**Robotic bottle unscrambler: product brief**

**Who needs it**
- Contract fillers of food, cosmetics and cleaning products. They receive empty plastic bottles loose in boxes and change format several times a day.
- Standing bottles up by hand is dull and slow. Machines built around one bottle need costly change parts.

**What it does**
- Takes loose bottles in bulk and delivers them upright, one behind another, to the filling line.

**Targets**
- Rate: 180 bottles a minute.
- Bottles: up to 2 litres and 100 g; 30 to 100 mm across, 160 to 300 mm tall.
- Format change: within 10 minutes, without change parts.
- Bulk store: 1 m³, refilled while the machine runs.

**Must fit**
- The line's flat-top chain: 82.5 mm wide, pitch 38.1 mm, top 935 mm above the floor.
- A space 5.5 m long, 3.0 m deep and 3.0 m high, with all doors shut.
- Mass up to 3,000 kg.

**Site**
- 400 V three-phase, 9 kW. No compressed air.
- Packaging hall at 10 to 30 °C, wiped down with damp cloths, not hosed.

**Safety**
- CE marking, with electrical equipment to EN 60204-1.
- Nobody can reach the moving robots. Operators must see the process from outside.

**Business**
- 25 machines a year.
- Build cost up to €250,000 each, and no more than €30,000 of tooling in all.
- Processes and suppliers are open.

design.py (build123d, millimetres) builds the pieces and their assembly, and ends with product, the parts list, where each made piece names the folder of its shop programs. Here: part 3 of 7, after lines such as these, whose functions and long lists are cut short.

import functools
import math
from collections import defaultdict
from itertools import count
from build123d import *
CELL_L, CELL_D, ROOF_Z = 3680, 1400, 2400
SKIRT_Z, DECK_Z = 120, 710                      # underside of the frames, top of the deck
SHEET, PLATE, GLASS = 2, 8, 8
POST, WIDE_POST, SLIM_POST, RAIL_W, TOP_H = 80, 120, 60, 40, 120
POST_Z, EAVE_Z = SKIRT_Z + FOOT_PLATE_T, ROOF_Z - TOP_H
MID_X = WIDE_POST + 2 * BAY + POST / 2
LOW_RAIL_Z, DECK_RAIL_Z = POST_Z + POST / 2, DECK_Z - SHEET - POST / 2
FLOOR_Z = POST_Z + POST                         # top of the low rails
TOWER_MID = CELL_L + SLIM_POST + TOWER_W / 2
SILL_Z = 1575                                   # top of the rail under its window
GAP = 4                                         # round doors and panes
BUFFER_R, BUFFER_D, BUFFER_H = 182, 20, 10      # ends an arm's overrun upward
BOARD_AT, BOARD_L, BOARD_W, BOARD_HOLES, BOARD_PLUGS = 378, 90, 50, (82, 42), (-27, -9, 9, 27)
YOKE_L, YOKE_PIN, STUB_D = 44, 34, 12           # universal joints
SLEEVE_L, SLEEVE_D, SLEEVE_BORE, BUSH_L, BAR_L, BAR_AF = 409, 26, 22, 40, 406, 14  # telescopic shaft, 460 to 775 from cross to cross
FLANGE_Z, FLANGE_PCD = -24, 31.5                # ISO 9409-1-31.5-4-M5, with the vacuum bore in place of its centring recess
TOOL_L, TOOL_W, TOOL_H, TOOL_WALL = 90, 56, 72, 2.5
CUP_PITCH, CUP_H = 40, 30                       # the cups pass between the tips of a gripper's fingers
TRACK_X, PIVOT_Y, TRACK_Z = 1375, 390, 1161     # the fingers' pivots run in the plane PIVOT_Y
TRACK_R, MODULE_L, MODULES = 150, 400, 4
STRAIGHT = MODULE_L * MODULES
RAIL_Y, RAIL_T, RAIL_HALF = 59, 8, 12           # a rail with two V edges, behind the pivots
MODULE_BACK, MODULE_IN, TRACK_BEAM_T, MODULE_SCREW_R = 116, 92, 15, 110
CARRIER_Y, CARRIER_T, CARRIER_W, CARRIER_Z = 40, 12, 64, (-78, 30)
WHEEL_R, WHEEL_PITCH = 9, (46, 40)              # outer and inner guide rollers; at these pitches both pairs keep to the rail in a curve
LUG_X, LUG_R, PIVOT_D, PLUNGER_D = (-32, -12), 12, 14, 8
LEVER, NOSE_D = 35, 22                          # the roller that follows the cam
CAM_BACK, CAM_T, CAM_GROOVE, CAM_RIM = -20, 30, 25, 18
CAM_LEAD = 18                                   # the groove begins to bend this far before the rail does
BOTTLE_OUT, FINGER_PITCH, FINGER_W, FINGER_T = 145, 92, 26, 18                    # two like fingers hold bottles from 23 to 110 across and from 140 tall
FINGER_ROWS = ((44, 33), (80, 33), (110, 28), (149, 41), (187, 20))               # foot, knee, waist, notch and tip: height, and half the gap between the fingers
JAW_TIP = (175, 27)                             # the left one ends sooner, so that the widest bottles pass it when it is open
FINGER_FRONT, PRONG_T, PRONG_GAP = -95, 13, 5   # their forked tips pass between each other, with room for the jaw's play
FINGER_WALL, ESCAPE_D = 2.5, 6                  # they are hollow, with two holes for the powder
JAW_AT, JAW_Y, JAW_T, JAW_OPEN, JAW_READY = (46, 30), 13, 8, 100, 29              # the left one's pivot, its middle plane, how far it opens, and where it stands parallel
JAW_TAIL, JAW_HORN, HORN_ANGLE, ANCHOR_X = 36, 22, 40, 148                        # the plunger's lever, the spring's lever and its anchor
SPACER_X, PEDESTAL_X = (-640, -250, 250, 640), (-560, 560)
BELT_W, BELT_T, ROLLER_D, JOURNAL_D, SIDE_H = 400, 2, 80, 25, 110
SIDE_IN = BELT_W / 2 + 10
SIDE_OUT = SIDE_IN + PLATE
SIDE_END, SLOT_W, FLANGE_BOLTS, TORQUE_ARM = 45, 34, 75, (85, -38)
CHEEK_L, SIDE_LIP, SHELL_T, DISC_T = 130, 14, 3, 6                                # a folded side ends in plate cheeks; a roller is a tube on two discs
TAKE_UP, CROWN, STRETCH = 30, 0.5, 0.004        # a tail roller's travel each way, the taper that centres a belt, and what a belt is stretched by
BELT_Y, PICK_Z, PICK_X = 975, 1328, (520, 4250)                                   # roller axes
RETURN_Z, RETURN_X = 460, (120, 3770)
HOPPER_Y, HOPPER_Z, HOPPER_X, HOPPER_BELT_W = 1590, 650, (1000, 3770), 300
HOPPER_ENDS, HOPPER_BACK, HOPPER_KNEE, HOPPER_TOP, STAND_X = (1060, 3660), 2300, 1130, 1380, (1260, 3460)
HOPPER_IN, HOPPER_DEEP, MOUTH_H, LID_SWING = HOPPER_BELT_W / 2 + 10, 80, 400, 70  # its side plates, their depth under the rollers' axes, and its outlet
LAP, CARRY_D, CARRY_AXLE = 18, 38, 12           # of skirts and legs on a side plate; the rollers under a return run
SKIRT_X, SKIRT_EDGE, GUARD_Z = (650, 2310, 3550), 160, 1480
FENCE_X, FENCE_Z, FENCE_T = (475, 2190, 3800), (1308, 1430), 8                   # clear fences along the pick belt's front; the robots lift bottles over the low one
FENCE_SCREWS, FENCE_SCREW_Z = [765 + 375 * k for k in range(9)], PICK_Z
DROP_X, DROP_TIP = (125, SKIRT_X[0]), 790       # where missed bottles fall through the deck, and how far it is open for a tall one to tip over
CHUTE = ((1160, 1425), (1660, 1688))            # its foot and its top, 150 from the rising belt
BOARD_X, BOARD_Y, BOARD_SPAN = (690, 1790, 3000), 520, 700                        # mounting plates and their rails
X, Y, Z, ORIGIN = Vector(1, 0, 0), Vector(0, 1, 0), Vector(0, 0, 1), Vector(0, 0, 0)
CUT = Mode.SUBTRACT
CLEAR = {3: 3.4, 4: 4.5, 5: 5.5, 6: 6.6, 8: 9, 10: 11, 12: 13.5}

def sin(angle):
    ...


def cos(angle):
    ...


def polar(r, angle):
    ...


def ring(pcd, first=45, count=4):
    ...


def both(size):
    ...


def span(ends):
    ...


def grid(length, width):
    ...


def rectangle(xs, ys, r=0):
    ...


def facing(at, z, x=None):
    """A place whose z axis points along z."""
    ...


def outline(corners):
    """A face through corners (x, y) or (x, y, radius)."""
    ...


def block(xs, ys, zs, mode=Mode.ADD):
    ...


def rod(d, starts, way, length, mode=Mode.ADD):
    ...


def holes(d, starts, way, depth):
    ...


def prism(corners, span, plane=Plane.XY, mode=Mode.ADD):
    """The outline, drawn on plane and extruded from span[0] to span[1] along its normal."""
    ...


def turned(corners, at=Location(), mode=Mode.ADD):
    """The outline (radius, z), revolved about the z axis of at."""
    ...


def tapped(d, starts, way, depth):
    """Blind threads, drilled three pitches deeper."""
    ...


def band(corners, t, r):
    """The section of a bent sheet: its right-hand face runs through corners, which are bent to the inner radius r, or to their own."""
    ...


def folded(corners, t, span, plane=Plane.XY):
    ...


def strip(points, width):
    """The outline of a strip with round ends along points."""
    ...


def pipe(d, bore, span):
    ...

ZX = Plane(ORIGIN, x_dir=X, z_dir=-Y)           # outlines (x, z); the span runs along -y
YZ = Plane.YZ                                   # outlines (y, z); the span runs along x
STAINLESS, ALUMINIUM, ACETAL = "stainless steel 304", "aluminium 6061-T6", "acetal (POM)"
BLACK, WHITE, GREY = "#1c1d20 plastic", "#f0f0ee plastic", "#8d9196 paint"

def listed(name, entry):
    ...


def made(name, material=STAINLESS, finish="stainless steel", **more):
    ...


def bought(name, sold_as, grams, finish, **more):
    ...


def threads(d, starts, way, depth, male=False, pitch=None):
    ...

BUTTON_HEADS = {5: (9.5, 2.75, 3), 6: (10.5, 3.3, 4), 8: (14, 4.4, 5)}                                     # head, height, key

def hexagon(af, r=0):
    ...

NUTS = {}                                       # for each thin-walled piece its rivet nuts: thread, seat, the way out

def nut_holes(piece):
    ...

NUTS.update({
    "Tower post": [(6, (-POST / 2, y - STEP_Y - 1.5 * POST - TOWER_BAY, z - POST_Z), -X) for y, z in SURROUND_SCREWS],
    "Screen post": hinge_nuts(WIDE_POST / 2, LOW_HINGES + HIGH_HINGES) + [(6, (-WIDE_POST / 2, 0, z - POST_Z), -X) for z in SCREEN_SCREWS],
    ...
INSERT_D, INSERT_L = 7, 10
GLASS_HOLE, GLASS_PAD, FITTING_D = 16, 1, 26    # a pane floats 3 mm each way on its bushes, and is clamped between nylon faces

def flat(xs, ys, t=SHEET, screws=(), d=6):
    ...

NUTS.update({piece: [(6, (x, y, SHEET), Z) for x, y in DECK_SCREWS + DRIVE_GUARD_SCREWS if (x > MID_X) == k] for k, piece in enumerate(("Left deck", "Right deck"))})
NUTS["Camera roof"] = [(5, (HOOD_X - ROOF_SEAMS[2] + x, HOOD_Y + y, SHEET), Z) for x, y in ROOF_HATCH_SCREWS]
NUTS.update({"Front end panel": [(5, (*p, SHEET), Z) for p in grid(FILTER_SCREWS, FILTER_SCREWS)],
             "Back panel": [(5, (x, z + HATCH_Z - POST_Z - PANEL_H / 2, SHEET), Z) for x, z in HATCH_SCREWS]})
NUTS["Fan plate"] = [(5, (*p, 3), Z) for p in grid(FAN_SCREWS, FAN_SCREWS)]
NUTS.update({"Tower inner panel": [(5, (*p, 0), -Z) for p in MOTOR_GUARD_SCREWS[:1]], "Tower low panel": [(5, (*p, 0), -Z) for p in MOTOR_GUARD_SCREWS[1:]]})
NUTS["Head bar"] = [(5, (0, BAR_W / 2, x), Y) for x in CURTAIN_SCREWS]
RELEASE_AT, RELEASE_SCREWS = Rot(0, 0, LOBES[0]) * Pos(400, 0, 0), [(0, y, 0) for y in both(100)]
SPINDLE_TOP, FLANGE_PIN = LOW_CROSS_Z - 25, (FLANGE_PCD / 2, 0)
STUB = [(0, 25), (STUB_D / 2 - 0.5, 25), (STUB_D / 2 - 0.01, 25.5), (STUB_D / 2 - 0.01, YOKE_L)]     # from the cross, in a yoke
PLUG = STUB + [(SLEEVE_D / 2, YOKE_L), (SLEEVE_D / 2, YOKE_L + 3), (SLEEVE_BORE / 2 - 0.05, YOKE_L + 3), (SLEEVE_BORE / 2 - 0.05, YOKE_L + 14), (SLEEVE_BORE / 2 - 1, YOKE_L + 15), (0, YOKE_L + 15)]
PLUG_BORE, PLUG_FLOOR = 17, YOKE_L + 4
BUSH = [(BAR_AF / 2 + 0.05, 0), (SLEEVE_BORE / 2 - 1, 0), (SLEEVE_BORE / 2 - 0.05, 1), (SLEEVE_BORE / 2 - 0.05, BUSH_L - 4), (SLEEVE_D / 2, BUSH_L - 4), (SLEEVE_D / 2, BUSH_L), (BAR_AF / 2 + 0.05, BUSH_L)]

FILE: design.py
@made("Sleeve plug", ALUMINIUM, BLACK)
def make_sleeve_plug():
    with BuildPart() as part:
        turned(PLUG)
        holes(PLUG_BORE, [(0, 0, PLUG_FLOOR)], Z, 11)                   # room for the bar's end
        holes(4, [(-6, 0, YOKE_PIN)], X, STUB_D)
    return part.part


@bought("Sleeve tube", "carbon fibre tube 26 x 22, cut to 358", 84, BLACK)
def make_sleeve_tube():
    with BuildPart() as part:
        pipe(SLEEVE_D, SLEEVE_BORE, (YOKE_L + 3, SLEEVE_L - 4))
    return part.part


@made("Sleeve bush", "phosphor bronze", "bronze")
def make_sleeve_bush():
    with BuildPart() as part:
        turned(BUSH)
        prism(hexagon(BAR_AF + 0.12), (0, BUSH_L), mode=CUT)
    return part.part


@made("Shaft bar", ALUMINIUM, BLACK)
def make_shaft_bar():
    with BuildPart() as part:
        turned(STUB + [(0, YOKE_L)])
        prism(hexagon(BAR_AF), (YOKE_L, BAR_L))
        tapped(8, [(0, 0, BAR_L)], -Z, 16)
        holes(4, [(-6, 0, YOKE_PIN)], X, STUB_D)
    return part.part


G18_D, G18_PITCH = 9.73, 0.907                  # G1/8


@bought("Port insert", "knurled brass insert G1/8 for plastics, 13 x 9", 4.5, "brass", threads=threads(G18_D, [ORIGIN], Z, 9, pitch=G18_PITCH))
def make_port_insert():
    with BuildPart() as part:
        pipe(13.08, G18_D, (0, 9))
    return part.part


RING_GROOVE = 2                                 # squeezes the O-ring by a fifth


@listed("Tool seal", {"bought": "ORING 10x2.5"})
def make_tool_seal():
    with BuildPart() as part:
        Torus(6.25, 1.25)
    return part.part


@made("Suction tool", "PA12", WHITE)
def make_suction_tool():
    """Hangs from the tool flange at z = 0; inside its hollow block a forked passage leads to both cups."""
    with BuildPart() as part:
        prism(rectangle(both(TOOL_L), both(TOOL_W), 10), (-TOOL_H, 0))
        chamfer(part.faces().sort_by(Axis.Z)[-1].edges(), 2)
        prism(rectangle(both(TOOL_L - 2 * TOOL_WALL), both(TOOL_W - 2 * TOOL_WALL), 10 - TOOL_WALL), (-TOOL_H, -4), mode=CUT)
        turned([(0, 0), (21, 0), (21, -8), (9, -8), (9, -40), (0, -40)])
        prism([(-8, -30), (-CUP_PITCH / 2 - 11, -54, 8), (-CUP_PITCH / 2 - 11, -TOOL_H), (CUP_PITCH / 2 + 11, -TOOL_H), (CUP_PITCH / 2 + 11, -54, 8), (8, -30)], both(12), ZX)
        rod(20, [(x, 0, -TOOL_H) for x in both(CUP_PITCH)], Z, 16)
        holes(CLEAR[5], ring(FLANGE_PCD), -Z, 8)
        holes(5.3, [FLANGE_PIN], -Z, 8)
        turned(rectangle((4.8, 8.2), (-RING_GROOVE, 0)), mode=CUT)
        holes(6, [ORIGIN], -Z, 44)
        prism(band([(-CUP_PITCH / 2 - 2.5, -TOOL_H + 5), (-CUP_PITCH / 2 - 2.5, -56), (0, -38), (CUP_PITCH / 2 + 2.5, -56), (CUP_PITCH / 2 + 2.5, -TOOL_H + 5)][::-1], 5, 2), both(5), ZX, CUT)
        holes(13, [(x, 0, -TOOL_H) for x in both(CUP_PITCH)], Z, 9)
    return part.part


@bought("Suction cup", "bellows suction cup 25 mm, silicone, G1/8 fitting", 12, "#e9a9a9 plastic", threads=threads(G18_D, [ORIGIN], Z, 7, True, G18_PITCH))
def make_suction_cup():
    with BuildPart() as part:
        turned([(2, 7), (G18_D / 2, 7), (G18_D / 2, 0), (7.5, 0), (7.5, -7), (12, -12), (7, -17), (12, -21), (8, -25), (12.5, -CUP_H), (11, -CUP_H), (2, -24)])
    return part.part


@bought("Hose fitting", "push-in fitting M5 for hose 6", 5, "#2d6fc2 plastic", threads=threads(5, [ORIGIN], -Z, 4, True))
def make_hose_fitting():
    with BuildPart() as part:
        turned([(1.3, -4), (2.5, -4), (2.5, 0), (5, 0), (5, 15), (3, 15), (3, 5), (1.3, 5)])
    return part.part


@made("Brake board", "FR4", "#1f6b3a plastic")
def make_brake_board():
    """Feeds the three shoulder brakes"""
    with BuildPart() as part:
        prism(rectangle(both(BOARD_L), both(BOARD_W), 2), (0, 1.6))
        holes(3.2, grid(*BOARD_HOLES), Z, 1.6)
    return part.part


@bought("Brake release", "brake release push button 24 V in a flat box, with diode coupling to the drive's brake output", 120, "#e8c81e plastic")
def make_brake_release():
    """Frees the three shoulders while the drives are off"""
    with BuildPart() as part:
        prism(rectangle(both(30), both(114), 4), (0, 3))
        prism(rectangle(both(60), both(84), 4), (0, 18))
        rod(12, [(16, 0, 18)], Z, 1.5)
        holes(CLEAR[4], RELEASE_SCREWS, Z, 3)
    return part.part


@bought("Arm buffer", "rubber buffer 20 x 10 with stud M6", 9, "black rubber", material="rubber", threads=threads(6, [ORIGIN], Z, 10, True))
def make_arm_buffer():
    with BuildPart() as part:
        turned([(0, 10), (3, 10), (3, 0), (BUFFER_D / 2, 0), (BUFFER_D / 2, -BUFFER_H, 3), (0, -BUFFER_H)])
    return part.part


@bought("Board spacer", "nylon spacer 6 x 3.2 x 8", 0.2, WHITE)
def make_board_spacer():
    with BuildPart() as part:
        pipe(6, 3.2, (0, 8))
    return part.part


# ---------------------------------------------------------------- pieces: carrier loop
# A carrier's frame: it travels toward -x, y is to the back and z outward from the loop; the finger's pivot is the x axis.
# A pocket is two carriers. The second holds the bottle by itself, between two like fingers on one pivot; the left one, the jaw, is sprung.
# The first opens that jaw, on the straights only, by dropping back against a plunger that runs through the pivot.
CAM_RISE = LEVER * sin(45)                      # along the straights the cam groove runs this far over the pivots
RAIL_MID, NECK_HALF, RECESS_Y, STATOR_Z = RAIL_Y + RAIL_T / 2, RAIL_HALF - RAIL_T / 2, RAIL_Y + RAIL_T + 5, -36
RAIL_EDGE = [(RECESS_Y, NECK_HALF), (RAIL_Y + RAIL_T, NECK_HALF), (RAIL_MID + 0.5, RAIL_HALF - 0.5), (RAIL_MID - 0.5, RAIL_HALF - 0.5), (RAIL_Y, NECK_HALF)]
MODULE = [(RAIL_Y, -MODULE_IN), (MODULE_BACK, -MODULE_IN), (MODULE_BACK, RAIL_HALF), (RECESS_Y, RAIL_HALF), *RAIL_EDGE, *[(y, -z) for y, z in RAIL_EDGE[::-1]], (RECESS_Y, STATOR_Z), (RAIL_Y, STATOR_Z)]
STRAIGHT_SCREWS, STRAIGHT_DOWELS = ([(x, MODULE_BACK, MODULE_SCREW_R - TRACK_R) for x in both(pitch)] for pitch in (240, 350))
CURVE_SCREWS, CURVE_DOWELS = ([(MODULE_SCREW_R * cos(a), MODULE_BACK, MODULE_SCREW_R * sin(a)) for a in both(angle)] for angle in (90, 150))
MODULE_PLACES = [Rot(0, turn, 0) * Pos((k + 0.5) * MODULE_L - STRAIGHT / 2, 0, TRACK_R) for turn in (0, 180) for k in range(MODULES)]
CURVE_PLACES = [Rot(0, turn, 0) * Pos(STRAIGHT / 2, 0, 0) for turn in (0, 180)]
MODULE_SCREWS, MODULE_DOWELS = ([(place * Pos(*p)).position for places, points in zip((MODULE_PLACES, CURVE_PLACES), spots) for place in places for p in points]
                                for spots in ((STRAIGHT_SCREWS, CURVE_SCREWS), (STRAIGHT_DOWELS, CURVE_DOWELS)))
PEDESTAL_SCREWS, PEDESTAL_DOWELS = [(x, z) for x in PEDESTAL_X for z in (-60, 50)], [(x, 0) for x in PEDESTAL_X]
GUARD_SCREWS = [(STRAIGHT / 2 - 80, 90), (STRAIGHT / 2 - 40, 130)]
SPACERS = [(x, 0) for x in SPACER_X] + [(x, CAM_RISE + z) for x in both(STRAIGHT + 32) for z in both(32)]


def oval(r):
    return rectangle(both(STRAIGHT + 2 * r), (-r, r), r)


def dowel_seats(hole, slot):
    """A module is located by a round hole and by a slot that points at it"""
    way = (Vector(slot) - Vector(hole)).normalized()
    holes(6.02, [hole], -Y, 12)
    prism(rectangle(both(10), both(6.02), 3.01), (0, 12), Plane(slot, x_dir=way, z_dir=-Y), CUT)


@bought("Straight module", "linear motor track module 400 mm, 48 V stator coils, with guide rail and position sensing", 5200, "aluminium", threads=threads(8, STRAIGHT_SCREWS, -Y, 14))
def make_straight_module():
    with BuildPart() as part:
        prism(MODULE, both(MODULE_L), YZ)
        holes(8, STRAIGHT_SCREWS, -Y, 16)
        dowel_seats(*STRAIGHT_DOWELS)
    return part.part


@bought("Curved module", "linear motor track module, curved 180 degrees, 48 V stator coils, with guide rail and position sensing", 4600, "aluminium", threads=threads(8, CURVE_SCREWS, -Y, 14))
def make_curved_module():
    with BuildPart() as part:
        revolve(YZ * outline([(y, z + TRACK_R) for y, z in MODULE]), Axis.Y, 180)
        holes(8, CURVE_SCREWS, -Y, 16)
        dowel_seats(*CURVE_DOWELS)
    return part.part


@made("Track beam", ALUMINIUM, BLACK)
def make_track_beam():
    """Two dowels in each module line up the rail's joints"""
    with BuildPart() as part:
        prism(oval(TRACK_R), (0, TRACK_BEAM_T))
        holes(CLEAR[8], [(p.X, p.Z) for p in MODULE_SCREWS] + SPACERS, Z, TRACK_BEAM_T)
        holes(10, PEDESTAL_SCREWS, Z, TRACK_BEAM_T)
        holes(6, [(p.X, p.Z) for p in MODULE_DOWELS] + PEDESTAL_DOWELS, Z, TRACK_BEAM_T)
        for x in (-400, 0, 400):
            prism(rectangle((x - 100, x + 100), both(100), 49), (0, TRACK_BEAM_T), mode=CUT)
    return part.part


@made("Pedestal")
def make_pedestal():
    """A channel with its web on y = 0; z is the height above the loop's middle. Its holes are drilled and reamed after welding, with the track beam as the jig."""
    with BuildPart() as part:
        folded([(-45, 55), (-45, 0), (45, 0), (45, 55)], 4, (DECK_Z + PLATE - TRACK_Z, 80))
        holes(CLEAR[10] + 1, [(0, 0, z) for _, z in PEDESTAL_SCREWS[:2]], Y, 4)
        holes(6, [ORIGIN], Y, 4)
    return part.part


@made("Pedestal foot")
def make_pedestal_foot():
    """Leads a pedestal's load into the rail under the deck"""
    return flat(both(110), (-70, 130), PLATE)


SPACER_D = 25


@made("Cam spacer", ALUMINIUM, "aluminium")
def make_cam_spacer():
    with BuildPart() as part:
        turned([(0, 0), (SPACER_D / 2 - 0.5, 0), (SPACER_D / 2, 0.5), (SPACER_D / 2, MODULE_BACK - CAM_BACK - 0.5), (SPACER_D / 2 - 0.5, MODULE_BACK - CAM_BACK), (0, MODULE_BACK - CAM_BACK)])
        tapped(8, [ORIGIN], Z, 18)
        tapped(8, [(0, 0, MODULE_BACK - CAM_BACK)], -Z, 18)
    return part.part


GROOVE_W, WHEEL_Z = NOSE_D + 0.3, RAIL_HALF + WHEEL_R + 0.04
BEND_IN = TRACK_R + WHEEL_Z - math.sqrt((TRACK_R + WHEEL_Z) ** 2 - (WHEEL_PITCH[0] / 2) ** 2)     # a carrier sinks by this in a curve
CAM_JOINT, DWELL_R = STRAIGHT / 2 - CAM_LEAD, TRACK_R - BEND_IN - CAM_RISE
CAM_RUNS = (TRACK_R + CAM_RISE, -TRACK_R + CAM_RISE)                                              # the groove's upper and lower straights
KEY_HOLE = (0, WHEEL_Z - TRACK_R)               # a straight key reaches the eccentric rollers of a carrier that stands behind it


def cam_blend(height):
    """The radius and the angle of the arc that leads from a straight groove, this far from the loop's middle, into the dwell."""
    r = (CAM_LEAD ** 2 + height ** 2 - DWELL_R ** 2) / (2 * (height - DWELL_R))
    return r, math.degrees(math.atan2(CAM_LEAD, r - height))


def cam_bend(off):
    """The corners of the groove's right end, from below, off outward from its middle line.
    The finger's swing is over 141 degrees round; from there the groove dwells, so that a bottle comes down to the outfeed upright."""
    (upper, fall), (lower, rise), dwell = cam_blend(CAM_RUNS[0]), cam_blend(-CAM_RUNS[1]), DWELL_R + off
    half = (180 - fall - rise) / 2
    x, z = polar(dwell / cos(half), rise + half - 90)
    lead = lambda r, angle: CAM_JOINT + (r + off) * sin(angle / 2) / cos(angle / 2)
    return [(lead(lower, rise), CAM_RUNS[1] - off, lower + off), (STRAIGHT / 2 + x, z, dwell), (lead(upper, fall), CAM_RUNS[0] + off, upper + off)]


def cam_line(off):
    return cam_bend(off) + [(-x, z, r) for x, z, r in cam_bend(off)[::-1]]


def cam(xs):
    """The stretch xs of the cam, about the loop's middle; the grooved back lies on z = 0"""
    with BuildPart() as groove:
        prism(cam_line(GROOVE_W / 2), (0, CAM_GROOVE))
        prism(cam_line(-GROOVE_W / 2), (0, CAM_GROOVE), mode=CUT)
    with BuildPart() as part:
        prism(cam_line(CAM_RIM), (0, CAM_T))
        add(groove.part, mode=CUT)
        block(xs, both(500), (0, CAM_T), Mode.INTERSECT)
        holes(CLEAR[8], SPACERS, Z, CAM_T)
        holes(6, [(side * x, z) for x, z in GUARD_SCREWS for side in (-1, 1)], Z, CAM_T)
    return part.part

@made("Cam", ACETAL, "#22262e plastic")
def make_cam():
    """Its ends and its outer holes leave room for the acetal to grow by 3 mm."""
    with BuildPart() as part:
        add(cam(both(2 * CAM_JOINT - 3)))
        holes(11, [(x, 0) for x in SPACER_X[::3]], Z, CAM_T)
        holes(8, [KEY_HOLE], Z, CAM_T)
    return part.part


@made("Cam end", ACETAL, "#22262e plastic")
def make_cam_end():
    return cam((CAM_JOINT, STRAIGHT))


@made("Left cam end", ACETAL, "#22262e plastic")
def make_left_cam_end():
    with BuildPart() as part:
        add(mirror(make_cam_end(), Plane.YZ, mode=Mode.PRIVATE))
    return part.part


CAM_TOP, COVER_L, COVER_T, GUARD_T = TRACK_R + CAM_RIM + CAM_RISE, 1390, 1.5, 5


@made("Track cover")
def make_track_cover():
    front = CAM_BACK - CAM_T - COVER_T
    with BuildPart() as part:
        folded([(CAM_BACK - 2, CAM_TOP + 2), (front, CAM_TOP + 2), (front, -35)], COVER_T, both(COVER_L), YZ)
        for side in (-1, 1):
            prism([(side * COVER_L / 2, -35), (side * COVER_L / 2, 30), (side * (COVER_L / 2 - 35), -35)], (0, 60), ZX, CUT)
        holes(CLEAR[8], [(x, front, 0) for x in SPACER_X], Y, COVER_T)
    return part.part


@made("End guard", ACETAL, "#efe9dc plastic")
def make_end_guard():
    x0, low = COVER_L / 2 + 2, 60
    with BuildPart() as part:
        prism(cam_line(CAM_RIM), both(GUARD_T))
        prism(rectangle((x0, STRAIGHT), (low, 300)), both(GUARD_T), mode=Mode.INTERSECT)
        holes(8, [(*p, -GUARD_T / 2) for p in GUARD_SCREWS], Z, GUARD_T)
    return part.part


CARRIER_BACK = CARRIER_Y + CARRIER_T
OUTER_WHEELS, INNER_WHEELS = ([(x, side * WHEEL_Z) for x in both(pitch)] for side, pitch in zip((1, -1), WHEEL_PITCH))
SUPPORT_AT, BUSH_D = (0, CARRIER_Y + CARRIER_T / 2, CARRIER_Z[0]), PIVOT_D + 2
PAD_X = (CARRIER_W / 2 - 12, CARRIER_W / 2)     # the opener's lug


def carrier(lug):
    (low, high), half = CARRIER_Z, CARRIER_W / 2
    prism([(9 - half, low, 4), (half - 9, low, 4), (half, STATOR_Z, 20), (half, high, 5), (-half, high, 5), (-half, STATOR_Z, 20)], (-CARRIER_BACK, -CARRIER_Y), ZX)
    prism(rectangle(lug, both(2 * LUG_R), 2), (-CARRIER_Y, LUG_R), ZX)
    holes(6, [(x, CARRIER_Y, z) for x, z in OUTER_WHEELS + INNER_WHEELS], Y, CARRIER_T)
    tapped(6, [SUPPORT_AT], Z, 12)


@made("Carrier", ALUMINIUM, BLACK)
def make_carrier():
    with BuildPart() as part:
        carrier(LUG_X)
        holes(BUSH_D, [(LUG_X[0], 0, 0)], X, span(LUG_X))
    return part.part


@made("Opener", ALUMINIUM, BLACK)
def make_opener():
    with BuildPart() as part:
        carrier(PAD_X)
    return part.part


@bought("Magnet plate", "neodymium magnet plate for the linear motor track, 44 x 34 x 6, sealed", 65, "steel")
def make_magnet_plate():
    with BuildPart() as part:
        prism(rectangle(both(44), (-74, -40), 3), (-RAIL_Y + 1, -CARRIER_BACK), ZX)
    return part.part


def v_roller(stud):
    """Its shoulder lies on z = 0."""
    middle = RAIL_MID - CARRIER_BACK
    with BuildPart() as part:
        turned([(0, -stud), (3, -stud), (3, 0), (5, 0), (5, middle - 5), (WHEEL_R + 3, middle - 5), (WHEEL_R + 3, middle - 3), (WHEEL_R, middle), (WHEEL_R + 3, middle + 3), (WHEEL_R + 3, middle + 5), (0, middle + 5)])
        prism(hexagon(4), (middle + 2, middle + 5), mode=CUT)
    return part.part


@bought("Guide roller", "stainless V track roller 24 on a sealed double-row ball bearing, stud M6", 28, "stainless steel", threads=threads(6, [ORIGIN], -Z, 10, True))
def make_guide_roller():
    return v_roller(10)


@bought("Eccentric roller", "stainless V track roller 24 on a sealed double-row ball bearing, eccentric through stud M6 with a hexagon socket in its end", 30, "stainless steel", threads=threads(6, [(0, 0, 1 - CARRIER_T)], -Z, 7.5, True))
def make_eccentric_roller():
    """A 3 mm key in the stud's end turns it, and holds it while its nut is tightened."""
    stud = CARRIER_T + 6.5
    with BuildPart() as part:
        add(v_roller(stud))
        prism(hexagon(3), (-stud, 3.5 - stud), mode=CUT)
    return part.part


@bought("Support roller", "stainless track roller 26 x 8 on sealed ball bearings, stud M6", 30, "stainless steel", threads=threads(6, [ORIGIN], -Z, 10, True))
def make_support_roller():
    """Rolls on the modules' face beyond the magnet, and carries two thirds of its 300 N pull"""
    r = RAIL_Y - SUPPORT_AT[1] - 0.03
    with BuildPart() as part:
        turned([(0, -10), (3, -10), (3, 0), (5, 0), (5, 1), (r - 0.5, 1), (r, 1.5), (r, 8.5), (r - 0.5, 9), (0, 9)])
        prism(hexagon(4), (6, 9), mode=CUT)
    return part.part


STEM_L, STEM = 19, Vector(0, -1, 1).normalized()


@bought("Cam roller", "stainless ball-faced cam roller 22 on sealed ball bearings, stud M6", 32, "stainless steel", threads=threads(6, [ORIGIN], -Z, 10, True))
def make_cam_roller():
    centre = LEVER - STEM_L
    with BuildPart() as part:
        turned([(0, -10), (3, -10), (3, 0), (4, 0), (4, centre), (0, centre)])
        with Locations((0, 0, centre)):
            Sphere(NOSE_D / 2)
        holes(NOSE_D, [(0, 0, centre + 9)], Z, 3)
        prism(hexagon(4), (centre + 6, centre + 9), mode=CUT)
    return part.part


@bought("Pivot bush", "dry polymer sleeve bearing 14 x 16 x 20", 1.5, "#c9b25a plastic")
def make_pivot_bush():
    with BuildPart() as part:
        pipe(BUSH_D + 0.04, PIVOT_D + 0.03, LUG_X)
    return part.part


# Along the pivot: the jaw's tail pin, the faces of the plunger's groove and collars, and the ends of the hollow axle
TAIL_PIN, COLLAR_R, COLLAR_T, CORE_R, CLIP_T = 5, 8.5, 3, 2, 1.3
TAIL_AT = Vector(JAW_AT) + Vector(polar(JAW_TAIL, 270 - JAW_OPEN / 2))
STROKE = round(2 * JAW_TAIL * sin(JAW_OPEN / 2), 1)
GROOVE_X = [round(TAIL_AT.X + x, 2) for x in both(TAIL_PIN + 0.1)]
AXLE_X, CLIP_X = (LUG_X[0] - 4.5, GROOVE_X[0] - COLLAR_T), LUG_X[0] - 0.1 - CLIP_T
PLUNGER_END, PIVOT_R, PLUNGER_R = AXLE_X[0] - STROKE, PIVOT_D / 2 - 0.01, PLUNGER_D / 2 - 0.03
POCKET_L = CARRIER_W / 2 - PLUNGER_END + BUTTON_HEADS[5][1]                       # from opener to carrier, with the jaw shut


@made("Pivot axle", "phosphor bronze", "bronze")
def make_pivot_axle():
    with BuildPart() as part:
        turned([(PLUNGER_D / 2, AXLE_X[0]), (PIVOT_R - 0.5, AXLE_X[0]), (PIVOT_R, AXLE_X[0] + 0.5), (PIVOT_R, AXLE_X[1] - 0.5), (PIVOT_R - 0.5, AXLE_X[1]), (PLUNGER_D / 2, AXLE_X[1])])
        turned(rectangle((6, PIVOT_D), (CLIP_X, CLIP_X + CLIP_T + 0.05)), mode=CUT)
    return part.part


@listed("Axle clip", {"bought": "DIN6799 12", "finish": "stainless steel"})
def make_axle_clip():
    with BuildPart() as part:
        pipe(23, 12, (0, CLIP_T))
        block((0, 12), both(10.3), (0, CLIP_T), CUT)
    return part.part


@made("Plunger", "stainless steel 303")
def make_plunger():
    end = GROOVE_X[1] + COLLAR_T
    with BuildPart() as part:
        turned([(0, PLUNGER_END), (PLUNGER_R - 0.4, PLUNGER_END), (PLUNGER_R, PLUNGER_END + 0.4), (PLUNGER_R, AXLE_X[1]), (COLLAR_R, AXLE_X[1]), (COLLAR_R, end), (0, end)])
        turned(rectangle((CORE_R, COLLAR_R), GROOVE_X), mode=CUT)
        tapped(5, [(0, 0, PLUNGER_END)], Z, 12)
    return part.part


def shoulder_screw(length):
    with BuildPart() as part:
        turned([(0, -length - 11), (3, -length - 11), (3, -length), (3.98, -length), (3.98, 0), (6.5, 0), (6.5, 5.5), (0, 5.5)])
        prism(hexagon(4), (2.5, 5.5), mode=CUT)
    return part.part


@bought("Pivot screw", "shoulder screw ISO 7379, 8 x 10, M6", 11, "stainless steel", threads=threads(6, [(0, 0, -10)], -Z, 11, True))
def make_pivot_screw():
    return shoulder_screw(10)


JAW_FACES, ARM_Y, SPRING_Y, POST_D = (JAW_Y - JAW_T / 2, JAW_Y + JAW_T / 2), (18, 34, 38), 26, 4     # the arm's front, the floor of the spring's recess, and its back
HORN_AT, ANCHOR_AT = Vector(JAW_AT) + Vector(polar(JAW_HORN, HORN_ANGLE)), Vector(ANCHOR_X, JAW_AT[1])
JAW_SEAT = JAW_FACES[0] + 9.8                   # where the pivot screw's shoulder bears
JAW_BORE, STEM_Y, FINGER_MID = 4.1, (1, JAW_FACES[1]), JAW_AT[0] + FINGER_PITCH / 2                  # the stems pass behind the track's cover


def finger(side, foot):
    """The right (1) or left (-1) finger as they stand parallel, from the height foot up: a stem, and a notched head that reaches forward."""
    (_, knee_u), (knee, _), (waist, waist_u), (notch, notch_u), right_tip = FINGER_ROWS
    tip, tip_u = right_tip if side > 0 else JAW_TIP
    front = [(knee_u, foot), (knee_u, knee, 40), (waist_u, waist, 20), (notch_u, notch, 8), (tip_u, tip, 4), (tip_u + 7, tip + 8, 5), (tip_u + FINGER_T + 2, tip + 2, 8),
             (notch_u + FINGER_T, notch, 24), (waist_u + FINGER_T + 2, waist, 30), (knee_u + FINGER_W, knee, 40), (knee_u + FINGER_W, foot)]
    pitch, floor = PRONG_T + PRONG_GAP, notch + (-9 if side > 0 else 6)
    heel = FINGER_FRONT + 4 * pitch - PRONG_GAP
    flank = [(STEM_Y[1], foot), (STEM_Y[1], waist + 14, 30), (heel, notch + 4), (heel, tip + 10), (FINGER_FRONT, tip + 10), (FINGER_FRONT, waist + 10, 16), (STEM_Y[0], waist + 4, 14), (STEM_Y[0], foot)]
    views = (ZX * outline([(FINGER_MID + side * u, *rest) for u, *rest in front]), YZ * outline(flank))

    def body(inset):
        first, second = (extrude(offset(view, -inset, mode=Mode.PRIVATE) if inset else view, tip, both=True, mode=Mode.PRIVATE) for view in views)
        return first & second

    with BuildPart(mode=Mode.PRIVATE) as hollow:
        add(body(FINGER_WALL))
        block((0, 2 * FINGER_MID), (FINGER_FRONT, STEM_Y[1]), (knee + 4, floor - FINGER_WALL), Mode.INTERSECT)
        rod(ESCAPE_D, [(FINGER_MID + side * (knee_u + FINGER_W / 2 - 1), sum(STEM_Y) / 2, knee + 10)], Y, FINGER_W)
        rod(ESCAPE_D, [(FINGER_MID + side * (waist_u + 13), FINGER_FRONT + 24, waist + 14)], -Z, FINGER_W)
    with BuildPart(mode=Mode.PRIVATE) as part:
        add(body(0))
        add(hollow.part, mode=CUT)
        for k in (0, 2):
            low = FINGER_FRONT + (k + (side < 0)) * pitch - PRONG_GAP
            block((0, 2 * FINGER_MID), (low, low + pitch + PRONG_GAP), (floor, tip + 20), CUT)
    return part.part


FINGER_STEM = (FINGER_MID + FINGER_ROWS[0][1], FINGER_MID + FINGER_ROWS[0][1] + FINGER_W)
FINGER_SCREWS = [Vector(sum(FINGER_STEM) / 2, STEM_Y[0], z) for z in (56, 72)]


@made("Right finger", "PA12", WHITE)
def make_right_finger():
    with BuildPart() as part:
        add(finger(1, FINGER_ROWS[0][0]))
        holes(CLEAR[6], FINGER_SCREWS, Y, span(STEM_Y))
    return part.part


@made("Gripper arm", "PA12", WHITE)
def make_gripper_arm():
    """Swings on the carrier, and carries both fingers and the jaw's spring"""
    (foot, _), (knee, _) = FINGER_ROWS[:2]
    hub, (left, right), end = (LUG_X[1] + 0.3, LUG_R), FINGER_STEM, ANCHOR_X + 10
    with BuildPart() as part:
        prism([(hub[0], -8), (hub[1], -8, 4), (38, 17, 20), (end, 17, 6), (end, foot, 6), (right, foot + 10, 10), (right, knee, 6), (left, knee, 6), (left - 10, foot - 2, 12), (22, foot - 2, 20), (hub[0], 10)],
              (-ARM_Y[2], -ARM_Y[0]), ZX)
        prism([(12, 42), (40, 37.6), (58, 35, 10), (70, 23, 10), (end - 5, 21.5, 4), (end - 5, 38.5, 4), (60, 62, 20), (12, 70)], (-ARM_Y[1], -ARM_Y[0]), ZX, CUT)
        prism(rectangle((ANCHOR_X - 5, end), (17, 42), 4), (-ARM_Y[0], 5 - ARM_Y[0]), ZX)
        prism(rectangle(FINGER_STEM, (foot + 4, knee), 6), (-ARM_Y[0], -STEM_Y[1]), ZX)
        holes(INSERT_D, [p + Y * span(STEM_Y) for p in FINGER_SCREWS], Y, INSERT_L + 4)
        rod(2 * LUG_R, [(hub[0], 0, 0)], X, span(hub))
        block(hub, (0, ARM_Y[0]), (-8, 10))
        turned([(0, 0), (7, 0), (7, STEM_L - 2), (5.5, STEM_L), (0, STEM_L)], facing(ORIGIN, STEM))
        rod(14, [(JAW_AT[0], JAW_FACES[1] + 0.2, JAW_AT[1])], Y, 1)
        holes(PIVOT_D + 0.2, [(hub[0], 0, 0)], X, span(hub))
        holes(INSERT_D, [STEM * STEM_L], -STEM, INSERT_L + 0.6)
        holes(8.4, [(JAW_AT[0], JAW_SEAT, JAW_AT[1])], -Y, 3)
        holes(INSERT_D, [(JAW_AT[0], JAW_SEAT, JAW_AT[1])], Y, INSERT_L + 3)
        holes(POST_D + 0.1, [(ANCHOR_X, 0, JAW_AT[1])], Y, ARM_Y[2])
    return part.part


def on_jaw(at, y=JAW_Y, opened=JAW_READY):
    """Where a point of the shut jaw lies once that is opened."""
    x, z, _ = Vector(JAW_AT) + (Vector(at) - Vector(JAW_AT)).rotate(Axis.Z, opened)
    return Vector(x, y, z)


def plunger_travel(opened):
    return round(on_jaw(TAIL_AT, opened=opened).X - TAIL_AT.X, 2)


@made("Left finger", "PA12", WHITE)
def make_left_finger():
    """The jaw. Its spring presses a bottle into the two notches with 2 to 5 N; fully open, it lies clear of the outfeed's lane."""
    pivot, tail, horn = (on_jaw(at, JAW_FACES[0]) for at in (JAW_AT, TAIL_AT, HORN_AT))
    foot, half = JAW_AT[1] + JAW_HORN + 6, FINGER_W / 2
    with BuildPart() as part:
        add(finger(-1, foot))
        prism([(pivot.X - 10, pivot.Z - 10, 9), (pivot.X + 10, pivot.Z - 10, 9), (pivot.X + half, foot), (pivot.X - half, foot)], (-JAW_FACES[1], -JAW_FACES[0]), ZX)
        extrude(ZX.offset(-JAW_FACES[1]) * strip([(p.X, p.Z) for p in (tail, pivot, horn)], 12), JAW_T, dir=-Y)
        for d, at in ((8.2, pivot), (TAIL_PIN + 0.1, tail), (JAW_BORE + 0.1, horn)):
            holes(d, [at], Y, JAW_T)
    return part.part


@bought("Spring post", "stainless grooved post for tension springs, 4 x 16, with collar and thread M4 x 14", 3, "stainless steel", threads=threads(4, [ORIGIN], -Z, 14, True))
def make_spring_post():
    """Its collar and a lock nut clamp the jaw; the spring's hook lies in its groove."""
    r, groove, end = POST_D / 2, [SPRING_Y - JAW_FACES[1] + z for z in both(2)], ARM_Y[1] - JAW_FACES[1] - 0.5
    with BuildPart() as part:
        turned([(0, -14), (r, -14), (r, 0), (4, 0), (4, 1), (r, 1), (r, end), (0, end)])
        turned(rectangle((r - 0.4, r), groove), mode=CUT)
        prism(hexagon(2), (-14, -12), mode=CUT)
    return part.part


# It pulls with 14 N shut and 41 N open: its hooks then bear 44% of the wire's strength, and the plunger needs 23 N
JAW_SPRING_D, JAW_WIRE, JAW_COILS, JAW_SPRING_FREE = 15, 1.6, 28, 66
JAW_SPRING_L = {opened: round((on_jaw(ANCHOR_AT, opened=0) - on_jaw(HORN_AT, opened=opened)).length - POST_D, 2) for opened in (0, JAW_READY)}


def jaw_spring(opened):
    with BuildPart() as part:
        pipe(JAW_SPRING_D, JAW_SPRING_D - 2 * JAW_WIRE, (0, JAW_SPRING_L[opened]))
    return part.part


@made("Jaw spring")
def make_jaw_spring():
    return jaw_spring(JAW_READY)


@made("Shut jaw spring")
def make_shut_jaw_spring():
    """The same spring, in the gripper that is shut."""
    return jaw_spring(0)


# ---------------------------------------------------------------- pieces: conveyors
ROLLER_R = ROLLER_D / 2
JOURNAL_END, DRIVE_END, KEY_AT, KEY_L = 20, 94, 61, 50          # from the side plate's outer face
SKIRT_SCREWS = [x for a, b in zip(SKIRT_X, SKIRT_X[1:]) for x in (a + SKIRT_EDGE, (a + b) / 2, b - SKIRT_EDGE)]
RETURN_LEGS = (BOARD_X[0] + BOARD_SPAN / 2, BOARD_X[2] + BOARD_SPAN / 2)
LAP_Z = LAP / 2 - SIDE_H / 2


SLIDING_R = JOURNAL_D / 2 - 0.005               # h6: bearings and hollow shafts slide on
CARRY_Z = -ROLLER_R - BELT_T - CARRY_D / 2      # the side plates rest on these rollers' axles


def journal(out, reach):
    return [(SLIDING_R, out + 2), (SLIDING_R, out + reach - 1), (SLIDING_R - 1, out + reach), (0, out + reach)]


def shaft_profile(d, out, end):
    """A shaft between side plates whose outer faces are at +-out; its journal at +z reaches end past them."""
    half = lambda reach: ([(d / 2, out + 2)] + journal(out, reach)) if d > JOURNAL_D else journal(out, reach)[1:]
    return [(r, -z) for r, z in half(JOURNAL_END)[::-1]] + half(end)


def shell_profile(face):
    """A roller's crowned tube, from its middle toward one end."""
    return [(ROLLER_R, face / 2), (ROLLER_R - CROWN, face - 0.5), (ROLLER_R - CROWN - 0.5, face)]


def keyway(d, z):
    prism(rectangle(both(8), (z - KEY_L / 2, z + KEY_L / 2), 4), (d / 2 - 4, d), YZ, CUT)


def shaft(d, out, driven, sprockets=()):
    with BuildPart() as part:
        turned(shaft_profile(d, out, DRIVE_END if driven else JOURNAL_END))
        if driven:
            keyway(JOURNAL_D, out + KEY_AT)
            tapped(8, [(0, 0, out + DRIVE_END)], -Z, 18)
        for z in sprockets:
            keyway(d, z)
    return part.part


@made("Drive shaft")
def make_drive_shaft():
    return shaft(JOURNAL_D, SIDE_OUT, True)


@made("Idle shaft")
def make_idle_shaft():
    return shaft(JOURNAL_D, SIDE_OUT, False)


@made("Hopper drive shaft")
def make_hopper_drive_shaft():
    return shaft(JOURNAL_D, HOPPER_IN + PLATE, True)


@made("Hopper idle shaft")
def make_hopper_idle_shaft():
    return shaft(JOURNAL_D, HOPPER_IN + PLATE, False)


def shell(face):
    half = [*shell_profile(face), (ROLLER_R - SHELL_T, face)]
    with BuildPart() as part:
        turned([(r, -z) for r, z in half[::-1]] + half)
    return part.part


@made("Roller shell")
def make_roller_shell():
    return shell(SIDE_IN - 4)


@made("Hopper roller shell")
def make_hopper_roller_shell():
    return shell(HOPPER_IN - 4)


DISC_D, DISC_BORE = ROLLER_D - 2 * SHELL_T - 0.1, JOURNAL_D + 0.1


@made("Roller disc")
def make_roller_disc():
    with BuildPart() as part:
        pipe(DISC_D, DISC_BORE, (0, DISC_T))
    return part.part


CARRY_ROLLER = "stainless conveyor roller 38 x 404 on ball bearings, axle 12 x 436 tapped M8"


@bought("Carry axle", CARRY_ROLLER, 380, "stainless steel", threads=threads(8, [Z * SIDE_OUT], -Z, 16) + threads(8, [-Z * SIDE_OUT], Z, 16))
def make_carry_axle():
    with BuildPart() as part:
        rod(CARRY_AXLE, [-Z * SIDE_OUT], Z, 2 * SIDE_OUT)
        for way in (Z, -Z):
            rod(CARRY_AXLE + 4, [way * (SIDE_IN - 7.95)], way, 2)
            holes(8, [way * SIDE_OUT], -way, 20)
    return part.part


@bought("Carry roller", CARRY_ROLLER, 620, "stainless steel")
def make_carry_roller():
    with BuildPart() as part:
        pipe(CARRY_D, CARRY_AXLE + 0.06, both(2 * SIDE_IN - 16))
        turned(rectangle((0, CARRY_D / 2 - 1.5), both(2 * SIDE_IN - 40)), mode=CUT)
    return part.part


@bought("Key", "parallel key DIN 6885 A 8 x 7 x 50", 21, "steel")
def make_key():
    with BuildPart() as part:
        prism(rectangle(both(8), both(KEY_L), 4), (JOURNAL_D / 2 - 4, JOURNAL_D / 2 + 3), YZ)
    return part.part


FLANGE_BEARING = "stainless two-bolt flange bearing UFL005, bore 25, sealed"
TAKE_UP_BEARING = "stainless take-up flange bearing with 60 mm of travel in two slots, bore 25, sealed"
BOSS_R, BOSS_H, FLANGE_T, GRUB_Z = 26, 14, 12, 17
FLANGE_X, JACK_X, JACK_Z, JACK_T, JACK_L = TAKE_UP + 12, 2 * TAKE_UP + 15, 9, 16, 90
GRUB_THREAD = threads(4, [(-17, 0, GRUB_Z)], X, 4.5)


def bearing_housing(flange, slot):
    with BuildPart() as part:
        prism(flange, (0, FLANGE_T))
        rod(2 * BOSS_R, [ORIGIN], Z, BOSS_H)
        turned([(0, 0), (21, 0), (21, 2), (23.53, 2), (23.53, 12), (21, 12), (21, BOSS_H), (0, BOSS_H)], mode=CUT)
        for y in both(FLANGE_BOLTS):
            prism(rectangle(both(2 * slot + CLEAR[8]), (y - CLEAR[8] / 2, y + CLEAR[8] / 2), CLEAR[8] / 2), (0, FLANGE_T), mode=CUT)
    return part.part


def bearing_insert():
    with BuildPart() as part:
        pipe(34, JOURNAL_D, (2.05, JOURNAL_END))
        pipe(47, JOURNAL_D, (2.05, 11.95))
        holes(4, [(0, 0, GRUB_Z)], -X, 17)
    return part.part


@bought("Bearing housing", FLANGE_BEARING, 230, "stainless steel")
def make_bearing_housing():
    return bearing_housing([(0, -56, 10), (35.5, 0, 30), (0, 56, 10), (-35.5, 0, 30)], 0)


@bought("Bearing insert", FLANGE_BEARING, 110, "steel", threads=GRUB_THREAD)
def make_bearing_insert():
    return bearing_insert()


@bought("Take-up housing", TAKE_UP_BEARING, 520, "stainless steel")
def make_take_up_housing():
    return bearing_housing(rectangle(both(2 * FLANGE_X), both(96), 6), TAKE_UP)


@bought("Take-up insert", TAKE_UP_BEARING, 110, "steel", threads=GRUB_THREAD)
def make_take_up_insert():
    return bearing_insert()


@made("Jack block")
def make_jack_block():
    """Stands on a side plate, at y = 0; its bolt pushes a tail bearing along its slots"""
    with BuildPart() as part:
        prism(rectangle(both(30), (0, JOURNAL_END), 1), (0, JACK_T))
        holes(8, [(0, JACK_Z)], Z, JACK_T)
    return part.part


GEARING = {"Belt": (10, 21, 42, 840), "Lift": (25, 43, 85, 336), "Outfeed": (7.5, 16, 32, 1120)}     # ratio, rated and peak torque, speed
GEARMOTOR = {kind: f"hollow-shaft worm gear motor 0.37 kW 400 V, {ratio}:1, with torque arm, brake and encoder" for kind, (ratio, *_) in GEARING.items()}
MOTOR_OFF, MOTOR_AT, MOTOR_END = 35, 62, 260


@functools.cache
def gearmotor():
    """About its hollow shaft; z = 0 is the side plate."""
    with BuildPart() as part:
        prism(rectangle((-45, 60), (-45, 75), 14), (28, 96))
        turned([(0, 0), (36, 0), (36, 15), (50, 22), (50, 185, 4), (44, 200), (0, 200)], facing((MOTOR_END - 200, MOTOR_OFF, MOTOR_AT), X))
        prism([(50, -45), (TORQUE_ARM[0] + 12, -50, 11), (TORQUE_ARM[0] + 12, -26, 11), (50, -15)], (28, 32))
        rod(20, [TORQUE_ARM], Z, 28)
        holes(CLEAR[8], [TORQUE_ARM], Z, 32)
        holes(40.06, [(0, 0, 28)], Z, 68)
        holes(70, [(0, 0, 50)], Z, 24)
    return part.part


@functools.cache
def hollow_shaft():
    with BuildPart() as part:
        rod(40, [(0, 0, 26)], Z, DRIVE_END - 22)
        rod(68, [(0, 0, 50.05)], Z, 23.9)
        holes(JOURNAL_D + 0.01, [(0, 0, 26)], Z, DRIVE_END - 26)       # H7
        block((0, JOURNAL_D / 2 + 3.3), both(8.02), (26, DRIVE_END), CUT)
        holes(CLEAR[8], [(0, 0, DRIVE_END)], Z, 4)
    return part.part


@bought("Belt gearmotor", GEARMOTOR["Belt"], 8600, GREY)
def make_belt_gearmotor():
    return gearmotor()


@bought("Belt hollow shaft", GEARMOTOR["Belt"], 900, "steel")
def make_belt_hollow_shaft():
    return hollow_shaft()


@bought("Lift gearmotor", GEARMOTOR["Lift"], 8600, GREY)
def make_lift_gearmotor():
    return gearmotor()


@bought("Lift hollow shaft", GEARMOTOR["Lift"], 900, "steel")
def make_lift_hollow_shaft():
    return hollow_shaft()


@bought("Outfeed gearmotor", GEARMOTOR["Outfeed"], 8600, GREY)
def make_outfeed_gearmotor():
    return gearmotor()


@bought("Outfeed hollow shaft", GEARMOTOR["Outfeed"], 900, "steel")
def make_outfeed_hollow_shaft():
    return hollow_shaft()


def bearing_seat(x, y, opens, travel=2, run=170):
    """In a side plate: the slot that a roller slides into, open toward x * opens, and the threads of its bearing."""
    prism(rectangle((x - opens * (SLOT_W / 2 + travel), x + opens * run), (y - SLOT_W / 2, y + SLOT_W / 2), SLOT_W / 2), (0, PLATE), mode=CUT)
    holes(8, [(x, y + dy) for dy in both(FLANGE_BOLTS)], Z, PLATE)


HOPPER_NOSE = 90                                # its cheeks reach past the tail roller's whole travel


def cheek(driven, nose=SIDE_END, deep=SIDE_H / 2):
    """Carries a roller's bearing at one end of a side; from that roller's axis, with the side toward +x."""
    with BuildPart() as part:
        prism([(-nose, -deep, 8), (CHEEK_L, -deep), (CHEEK_L, SIDE_H / 2), (-nose, SIDE_H / 2, 8)], (0, PLATE))
        bearing_seat(0, 0, -1, 2 if driven else TAKE_UP)
        if driven:
            holes(8, [(TORQUE_ARM[0], y) for y in both(2 * TORQUE_ARM[1])], Z, PLATE)
    return part.part


@made("Drive cheek")
def make_drive_cheek():
    return cheek(True)


@made("Tail cheek")
def make_tail_cheek():
    return cheek(False)


@made("Hopper drive cheek")
def make_hopper_drive_cheek():
    return cheek(True, deep=HOPPER_DEEP)


@made("Hopper tail cheek")
def make_hopper_tail_cheek():
    return cheek(False, HOPPER_NOSE, HOPPER_DEEP)


def side_nuts(ends, hand, xs, z):
    return [(6, (x - ends[0], hand * SIDE_OUT, z), Y * hand) for x in xs]


NUTS.update({"Pick front side": side_nuts(PICK_X, -1, SKIRT_SCREWS, LAP_Z) + side_nuts(PICK_X, -1, FENCE_SCREWS, FENCE_SCREW_Z - PICK_Z),
             "Pick rear side": side_nuts(PICK_X, 1, SKIRT_SCREWS, LAP_Z),
             "Return rear side": side_nuts(RETURN_X, 1, [x + dx for x in RETURN_LEGS for dx in both(16)], LAP_Z)})


def folded_side(piece, ends, hand, out=SIDE_OUT, deep=SIDE_H / 2):
    """Between its cheeks, with a lip toward the belt; from the left roller's middle. hand: -1 for the front, 1 for the rear."""
    with BuildPart() as part:
        folded([(hand * out, -deep), (hand * out, SIDE_H / 2), (hand * (out - SIDE_LIP), SIDE_H / 2)][::hand], SHEET, (CHEEK_L, span(ends) - CHEEK_L), YZ)
        if piece in NUTS:
            nut_holes(piece)
    return part.part


@made("Pick front side")
def make_pick_front_side():
    return folded_side("Pick front side", PICK_X, -1)


@made("Pick rear side")
def make_pick_rear_side():
    return folded_side("Pick rear side", PICK_X, 1)


@made("Return front side")
def make_return_front_side():
    return folded_side("Return front side", RETURN_X, -1)


@made("Return rear side")
def make_return_rear_side():
    return folded_side("Return rear side", RETURN_X, 1)


@made("Hopper front side")
def make_hopper_front_side():
    return folded_side("Hopper front side", HOPPER_X, -1, HOPPER_OUT, HOPPER_DEEP)


@made("Hopper rear side")
def make_hopper_rear_side():
    return folded_side("Hopper rear side", HOPPER_X, 1, HOPPER_OUT, HOPPER_DEEP)


def bed(length, half=SIDE_IN):
    """The channel that a belt slides on, along x, with its top on z = 0."""
    with BuildPart() as part:
        folded([(half, -28), (half, 0), (-half, 0), (-half, -28)], SHEET, (0, length), YZ)
    return part.part


@made("Pick bed")
def make_pick_bed():
    return bed(span(PICK_X) / 2 - CHEEK_L, SIDE_OUT - SHEET)


@made("Return bed")
def make_return_bed():
    return bed(span(RETURN_X) / 2 - CHEEK_L, SIDE_OUT - SHEET)


@made("Hopper bed")
def make_hopper_bed():
    return bed(span(HOPPER_X) / 2 - CHEEK_L, HOPPER_OUT - SHEET)


def belt(ends, width=BELT_W):
    with BuildPart() as part:
        for r, mode in ((ROLLER_R + BELT_T, Mode.ADD), (ROLLER_R + 0.02, CUT)):
            prism(rectangle((-r, span(ends) + r), (-r, r), r), both(width), ZX, mode)
    return part.part


def belting(name, ends, finish, width=BELT_W):
    length = round((2 * span(ends) + math.pi * ROLLER_D) * (1 - STRETCH))
    return bought(name, f"PU conveyor belt {width} x {length}, with a plastic lace and hinge pin", round(length * width / 400), finish, material="TPU")


@belting("Pick belt", PICK_X, "#2a2c30 plastic")
def make_pick_belt():
    return belt(PICK_X)


@belting("Return belt", RETURN_X, "#1f3f66 plastic")
def make_return_belt():
    return belt(RETURN_X)


@belting("Hopper belt", HOPPER_X, "#1f3f66 plastic", HOPPER_BELT_W)
def make_hopper_belt():
    return belt(HOPPER_X, HOPPER_BELT_W)


def skirt(number):
    """Carries the pick belt; about its middle, with its inner face on y = 0 and z from the deck."""
    length, top = span(SKIRT_X[number:]) - 2, PICK_Z - SIDE_H / 2 + LAP - DECK_Z
    with BuildPart() as part:
        folded([(40, 0), (-3, 0), (-3, top)][::-1], 3, both(length), YZ)
        holes(8, [(x, 0, top - LAP / 2) for x in (0, *both(length + 2 - 2 * SKIRT_EDGE))], -Y, 3)
        holes(CLEAR[8], [(0, 0, PICK_Z + CARRY_Z - DECK_Z)], -Y, 3)
    return part.part


@made("Long skirt")
def make_long_skirt():
    return skirt(0)


@made("Short skirt")
def make_short_skirt():
    return skirt(1)


@made("Skirt web")
def make_skirt_web():
    """Braces the skirts against each other, over a rail under the deck"""
    with BuildPart() as part:
        folded([(40, 0), (-3, 0), (-3, PICK_Z - SIDE_H - 10 - DECK_Z)][::-1], 3, both(2 * SIDE_OUT), YZ)
        for side in (-1, 1):
            block((side * (SIDE_OUT - 42), side * SIDE_OUT), (-4, 41), (-1, 8), CUT)
    return part.part


RETURN_GUARD_L, RETURN_GUARD_H = (span(RETURN_X) + SIDE_END - 9) / 2, 145


@made("Return guard")
def make_return_guard():
    """Keeps bottles on the return belt"""
    return flat((0, RETURN_GUARD_L), (SIDE_H / 2, RETURN_GUARD_H))


@made("Return stop")
def make_return_stop():
    """Closes the return belt's tail, behind the drop"""
    return flat(both(2 * SIDE_IN), (ROLLER_R + BELT_T + 4, RETURN_GUARD_H))


@made("Return leg")
def make_return_leg():
    top = RETURN_Z - SIDE_H / 2 + LAP - FLOOR_Z
    with BuildPart() as part:
        block(both(RAIL_W), (0, top), (0, PLATE))
        holes(CLEAR[6], [(x, top - LAP / 2) for x in both(16)], Z, PLATE)
        holes(CLEAR[8], [(0, RETURN_Z + CARRY_Z - FLOOR_Z)], Z, PLATE)
    return part.part


@made("Back guard")
def make_back_guard():
    with BuildPart() as part:
        folded([(-SHEET, SIDE_H / 2), (-SHEET, GUARD_Z - PICK_Z), (16, GUARD_Z - PICK_Z)][::-1], SHEET, (-SIDE_END, SKIRT_X[-1] - PICK_X[0]), YZ)
    return part.part


@made("Loading guard")
def make_loading_guard():
    """Keeps bottles from the chute on the pick belt; from its right roller."""
    with BuildPart() as part:
        folded([(-500, -SIDE_IN - 4), (SIDE_END - 10, -SIDE_IN - 4), (SIDE_END - 10, SIDE_OUT)], SHEET, (SIDE_H / 2, SILL_Z - PICK_Z))
    return part.part


@made("Chute guard")
def make_chute_guard():
    """Fences the pick belt's rear edge from the back guard on, beside and under the chute; in the cell's x and z"""
    left, right, low = SKIRT_X[-1], PICK_X[1] + SIDE_END - 12, PICK_Z + SIDE_H / 2
    with BuildPart() as part:
        prism([(left, low), (right, low), (right, SILL_Z), (left + SILL_Z - GUARD_Z, SILL_Z, 20), (left, GUARD_Z)], (0, SHEET))
        prism(rectangle((TOWER_MID - SIDE_IN - 18, TOWER_MID + SIDE_IN + 3), (CHUTE[0][1] - 5, EAVE_Z), 5), (0, SHEET), mode=CUT)
    return part.part


def fence(number, top):
    """In the cell's x and z. Its holes leave the acrylic room to grow."""
    xs = (FENCE_X[number] + 2, FENCE_X[number + 1] - 2)
    with BuildPart() as part:
        prism(rectangle(xs, (FENCE_Z[0], top), 6), (0, FENCE_T))
        prism(rectangle((0, PICK_X[0] + 50), (0, PICK_Z + 60), 10), (0, FENCE_T), mode=CUT)      # over the roller's bearing
        holes(GLASS_HOLE, [(x, FENCE_SCREW_Z) for x in FENCE_SCREWS], Z, FENCE_T)
    return part.part


@made("Front fence", "acrylic", "clear")
def make_front_fence():
    return fence(0, FENCE_Z[1])


@made("Infeed fence", "acrylic", "clear")
def make_infeed_fence():
    return fence(1, GUARD_Z)


SHAFT_Z = (DECK_RAIL_Z - POST / 2 + GAP, GUARD_Z)


@made("Drop shaft back")
def make_drop_shaft_back():
    """The shaft leads missed bottles through the deck. It is 350 open behind the belt's end"""
    return flat(both(2 * SIDE_IN + 2 * SHEET), SHAFT_Z)


@made("Drop shaft side")
def make_drop_shaft_side():
    """It rises above the belt behind its end, and goes on under the side plate"""
    with BuildPart() as part:
        block(DROP_X, SHAFT_Z, (0, SHEET))
        block((PICK_X[0] - SIDE_END - 5, DROP_X[1]), (PICK_Z - SIDE_H / 2 - 5, GUARD_Z), (0, SHEET), CUT)
    return part.part


# The hopper, from its belt's middle line
HOPPER_LOW, HOPPER_HIGH, HOPPER_REAR, KNEE = SIDE_H / 2, HOPPER_TOP - HOPPER_Z, HOPPER_BACK - HOPPER_Y, HOPPER_KNEE - HOPPER_Z
HOPPER_OUT, HOPPER_FACE, HOPPER_HALF = HOPPER_IN + PLATE, HOPPER_IN + 2 + SHEET, span(HOPPER_ENDS) / 2     # side plates, walls, and the length of a lid
STAND_TOP, STAND_LEG, STOP_Z = HOPPER_Z - HOPPER_DEEP, 1300, 1240
TIE_X, TIE_Z = (MID_X, CELL_L - WIDE_POST / 2), STAND_TOP - 30
TAIL_SCREWS, COVER_SCREWS = [(y, HOPPER_LOW + 28) for y in both(200)], (HOPPER_HALF + 100, 2 * HOPPER_HALF - 100)
RIM_Y = (SHEET + RAIL_W / 2 - HOPPER_FACE, HOPPER_REAR - SHEET - RAIL_W / 2)
LID_AXIS, LID_SENSOR = (-HOPPER_FACE - 10, HOPPER_HIGH - 10), (HOPPER_REAR - 150, HOPPER_HIGH - 28)
RIB_X, STRUT_FOOT, STRUT_TOP = (11, HOPPER_HALF - 33), (100, -97), (450, -25)      # the lid's ribs; a gas spring's pins, from the lid's axis
NUTS.update({"Hopper end": [(5, (y, z, 0), -Z) for y, z in TAIL_SCREWS],
             "Hopper rim": [(5, (0, RAIL_W / 2, x), Y) for x in COVER_SCREWS],
             "Stand post": [(5, (0, POST / 2, STOP_Z + z - POST_Z), Y) for z in both(92)]})


@made("Hopper front")
def make_hopper_front():
    return flat((0, span(HOPPER_ENDS)), (HOPPER_LOW, HOPPER_HIGH))

@made("Hopper back")
def make_hopper_back():
    with BuildPart() as part:
        folded([(HOPPER_FACE, HOPPER_LOW), (HOPPER_FACE, HOPPER_LOW + 25), (HOPPER_REAR, KNEE), (HOPPER_REAR, HOPPER_HIGH)], SHEET, (0, HOPPER_HALF), YZ)
    return part.part


HOPPER_WALL = [(HOPPER_OUT, HOPPER_LOW), (HOPPER_OUT, HOPPER_LOW + 20), (HOPPER_REAR, KNEE - 5), (HOPPER_REAR, HOPPER_HIGH), (-HOPPER_FACE, HOPPER_HIGH)]


@made("Hopper end")
def make_hopper_end():
    """Its tongue comes down to 4 mm over the belt."""
    low = ROLLER_R + BELT_T + 4
    with BuildPart() as part:
        prism([*HOPPER_WALL, (-HOPPER_FACE, HOPPER_LOW), (1 - HOPPER_IN, HOPPER_LOW), (1 - HOPPER_IN, low), (HOPPER_IN - 1, low), (HOPPER_IN - 1, HOPPER_LOW)], (0, SHEET))
        holes(18.5, [LID_SENSOR], Z, SHEET)
        nut_holes("Hopper end")
    return part.part


@made("Hopper mouth")
def make_hopper_mouth():
    """Open over the belt's whole width, and higher than the longest bottle."""
    with BuildPart() as part:
        prism([*HOPPER_WALL, (-HOPPER_FACE, MOUTH_H), (HOPPER_FACE - SHEET, MOUTH_H), (HOPPER_FACE - SHEET, HOPPER_LOW)], (0, SHEET))
    return part.part


@made("Mouth cheek")
def make_mouth_cheek():
    """Leads bottles from the mouth to the belt's end."""
    return flat((0, HOPPER_X[1] + ROLLER_R - HOPPER_ENDS[1]), (HOPPER_LOW, MOUTH_H))


@made("Mouth roof")
def make_mouth_roof():
    """Lies on the cheeks, and closes the slot between the hopper and the elevator's housing."""
    return flat((SHEET, CELL_L + 30 - HOPPER_ENDS[1]), both(2 * HOPPER_FACE))


@made("Hopper pan")
def make_hopper_pan():
    """Closes the belt in from below."""
    with BuildPart() as part:
        block((-HOPPER_NOSE, span(HOPPER_X) + SIDE_END), both(2 * HOPPER_IN), (0, SHEET))
        block((CHEEK_L + 1, span(HOPPER_X) - CHEEK_L - 1), both(2 * (HOPPER_OUT - SHEET)), (0, SHEET))
    return part.part
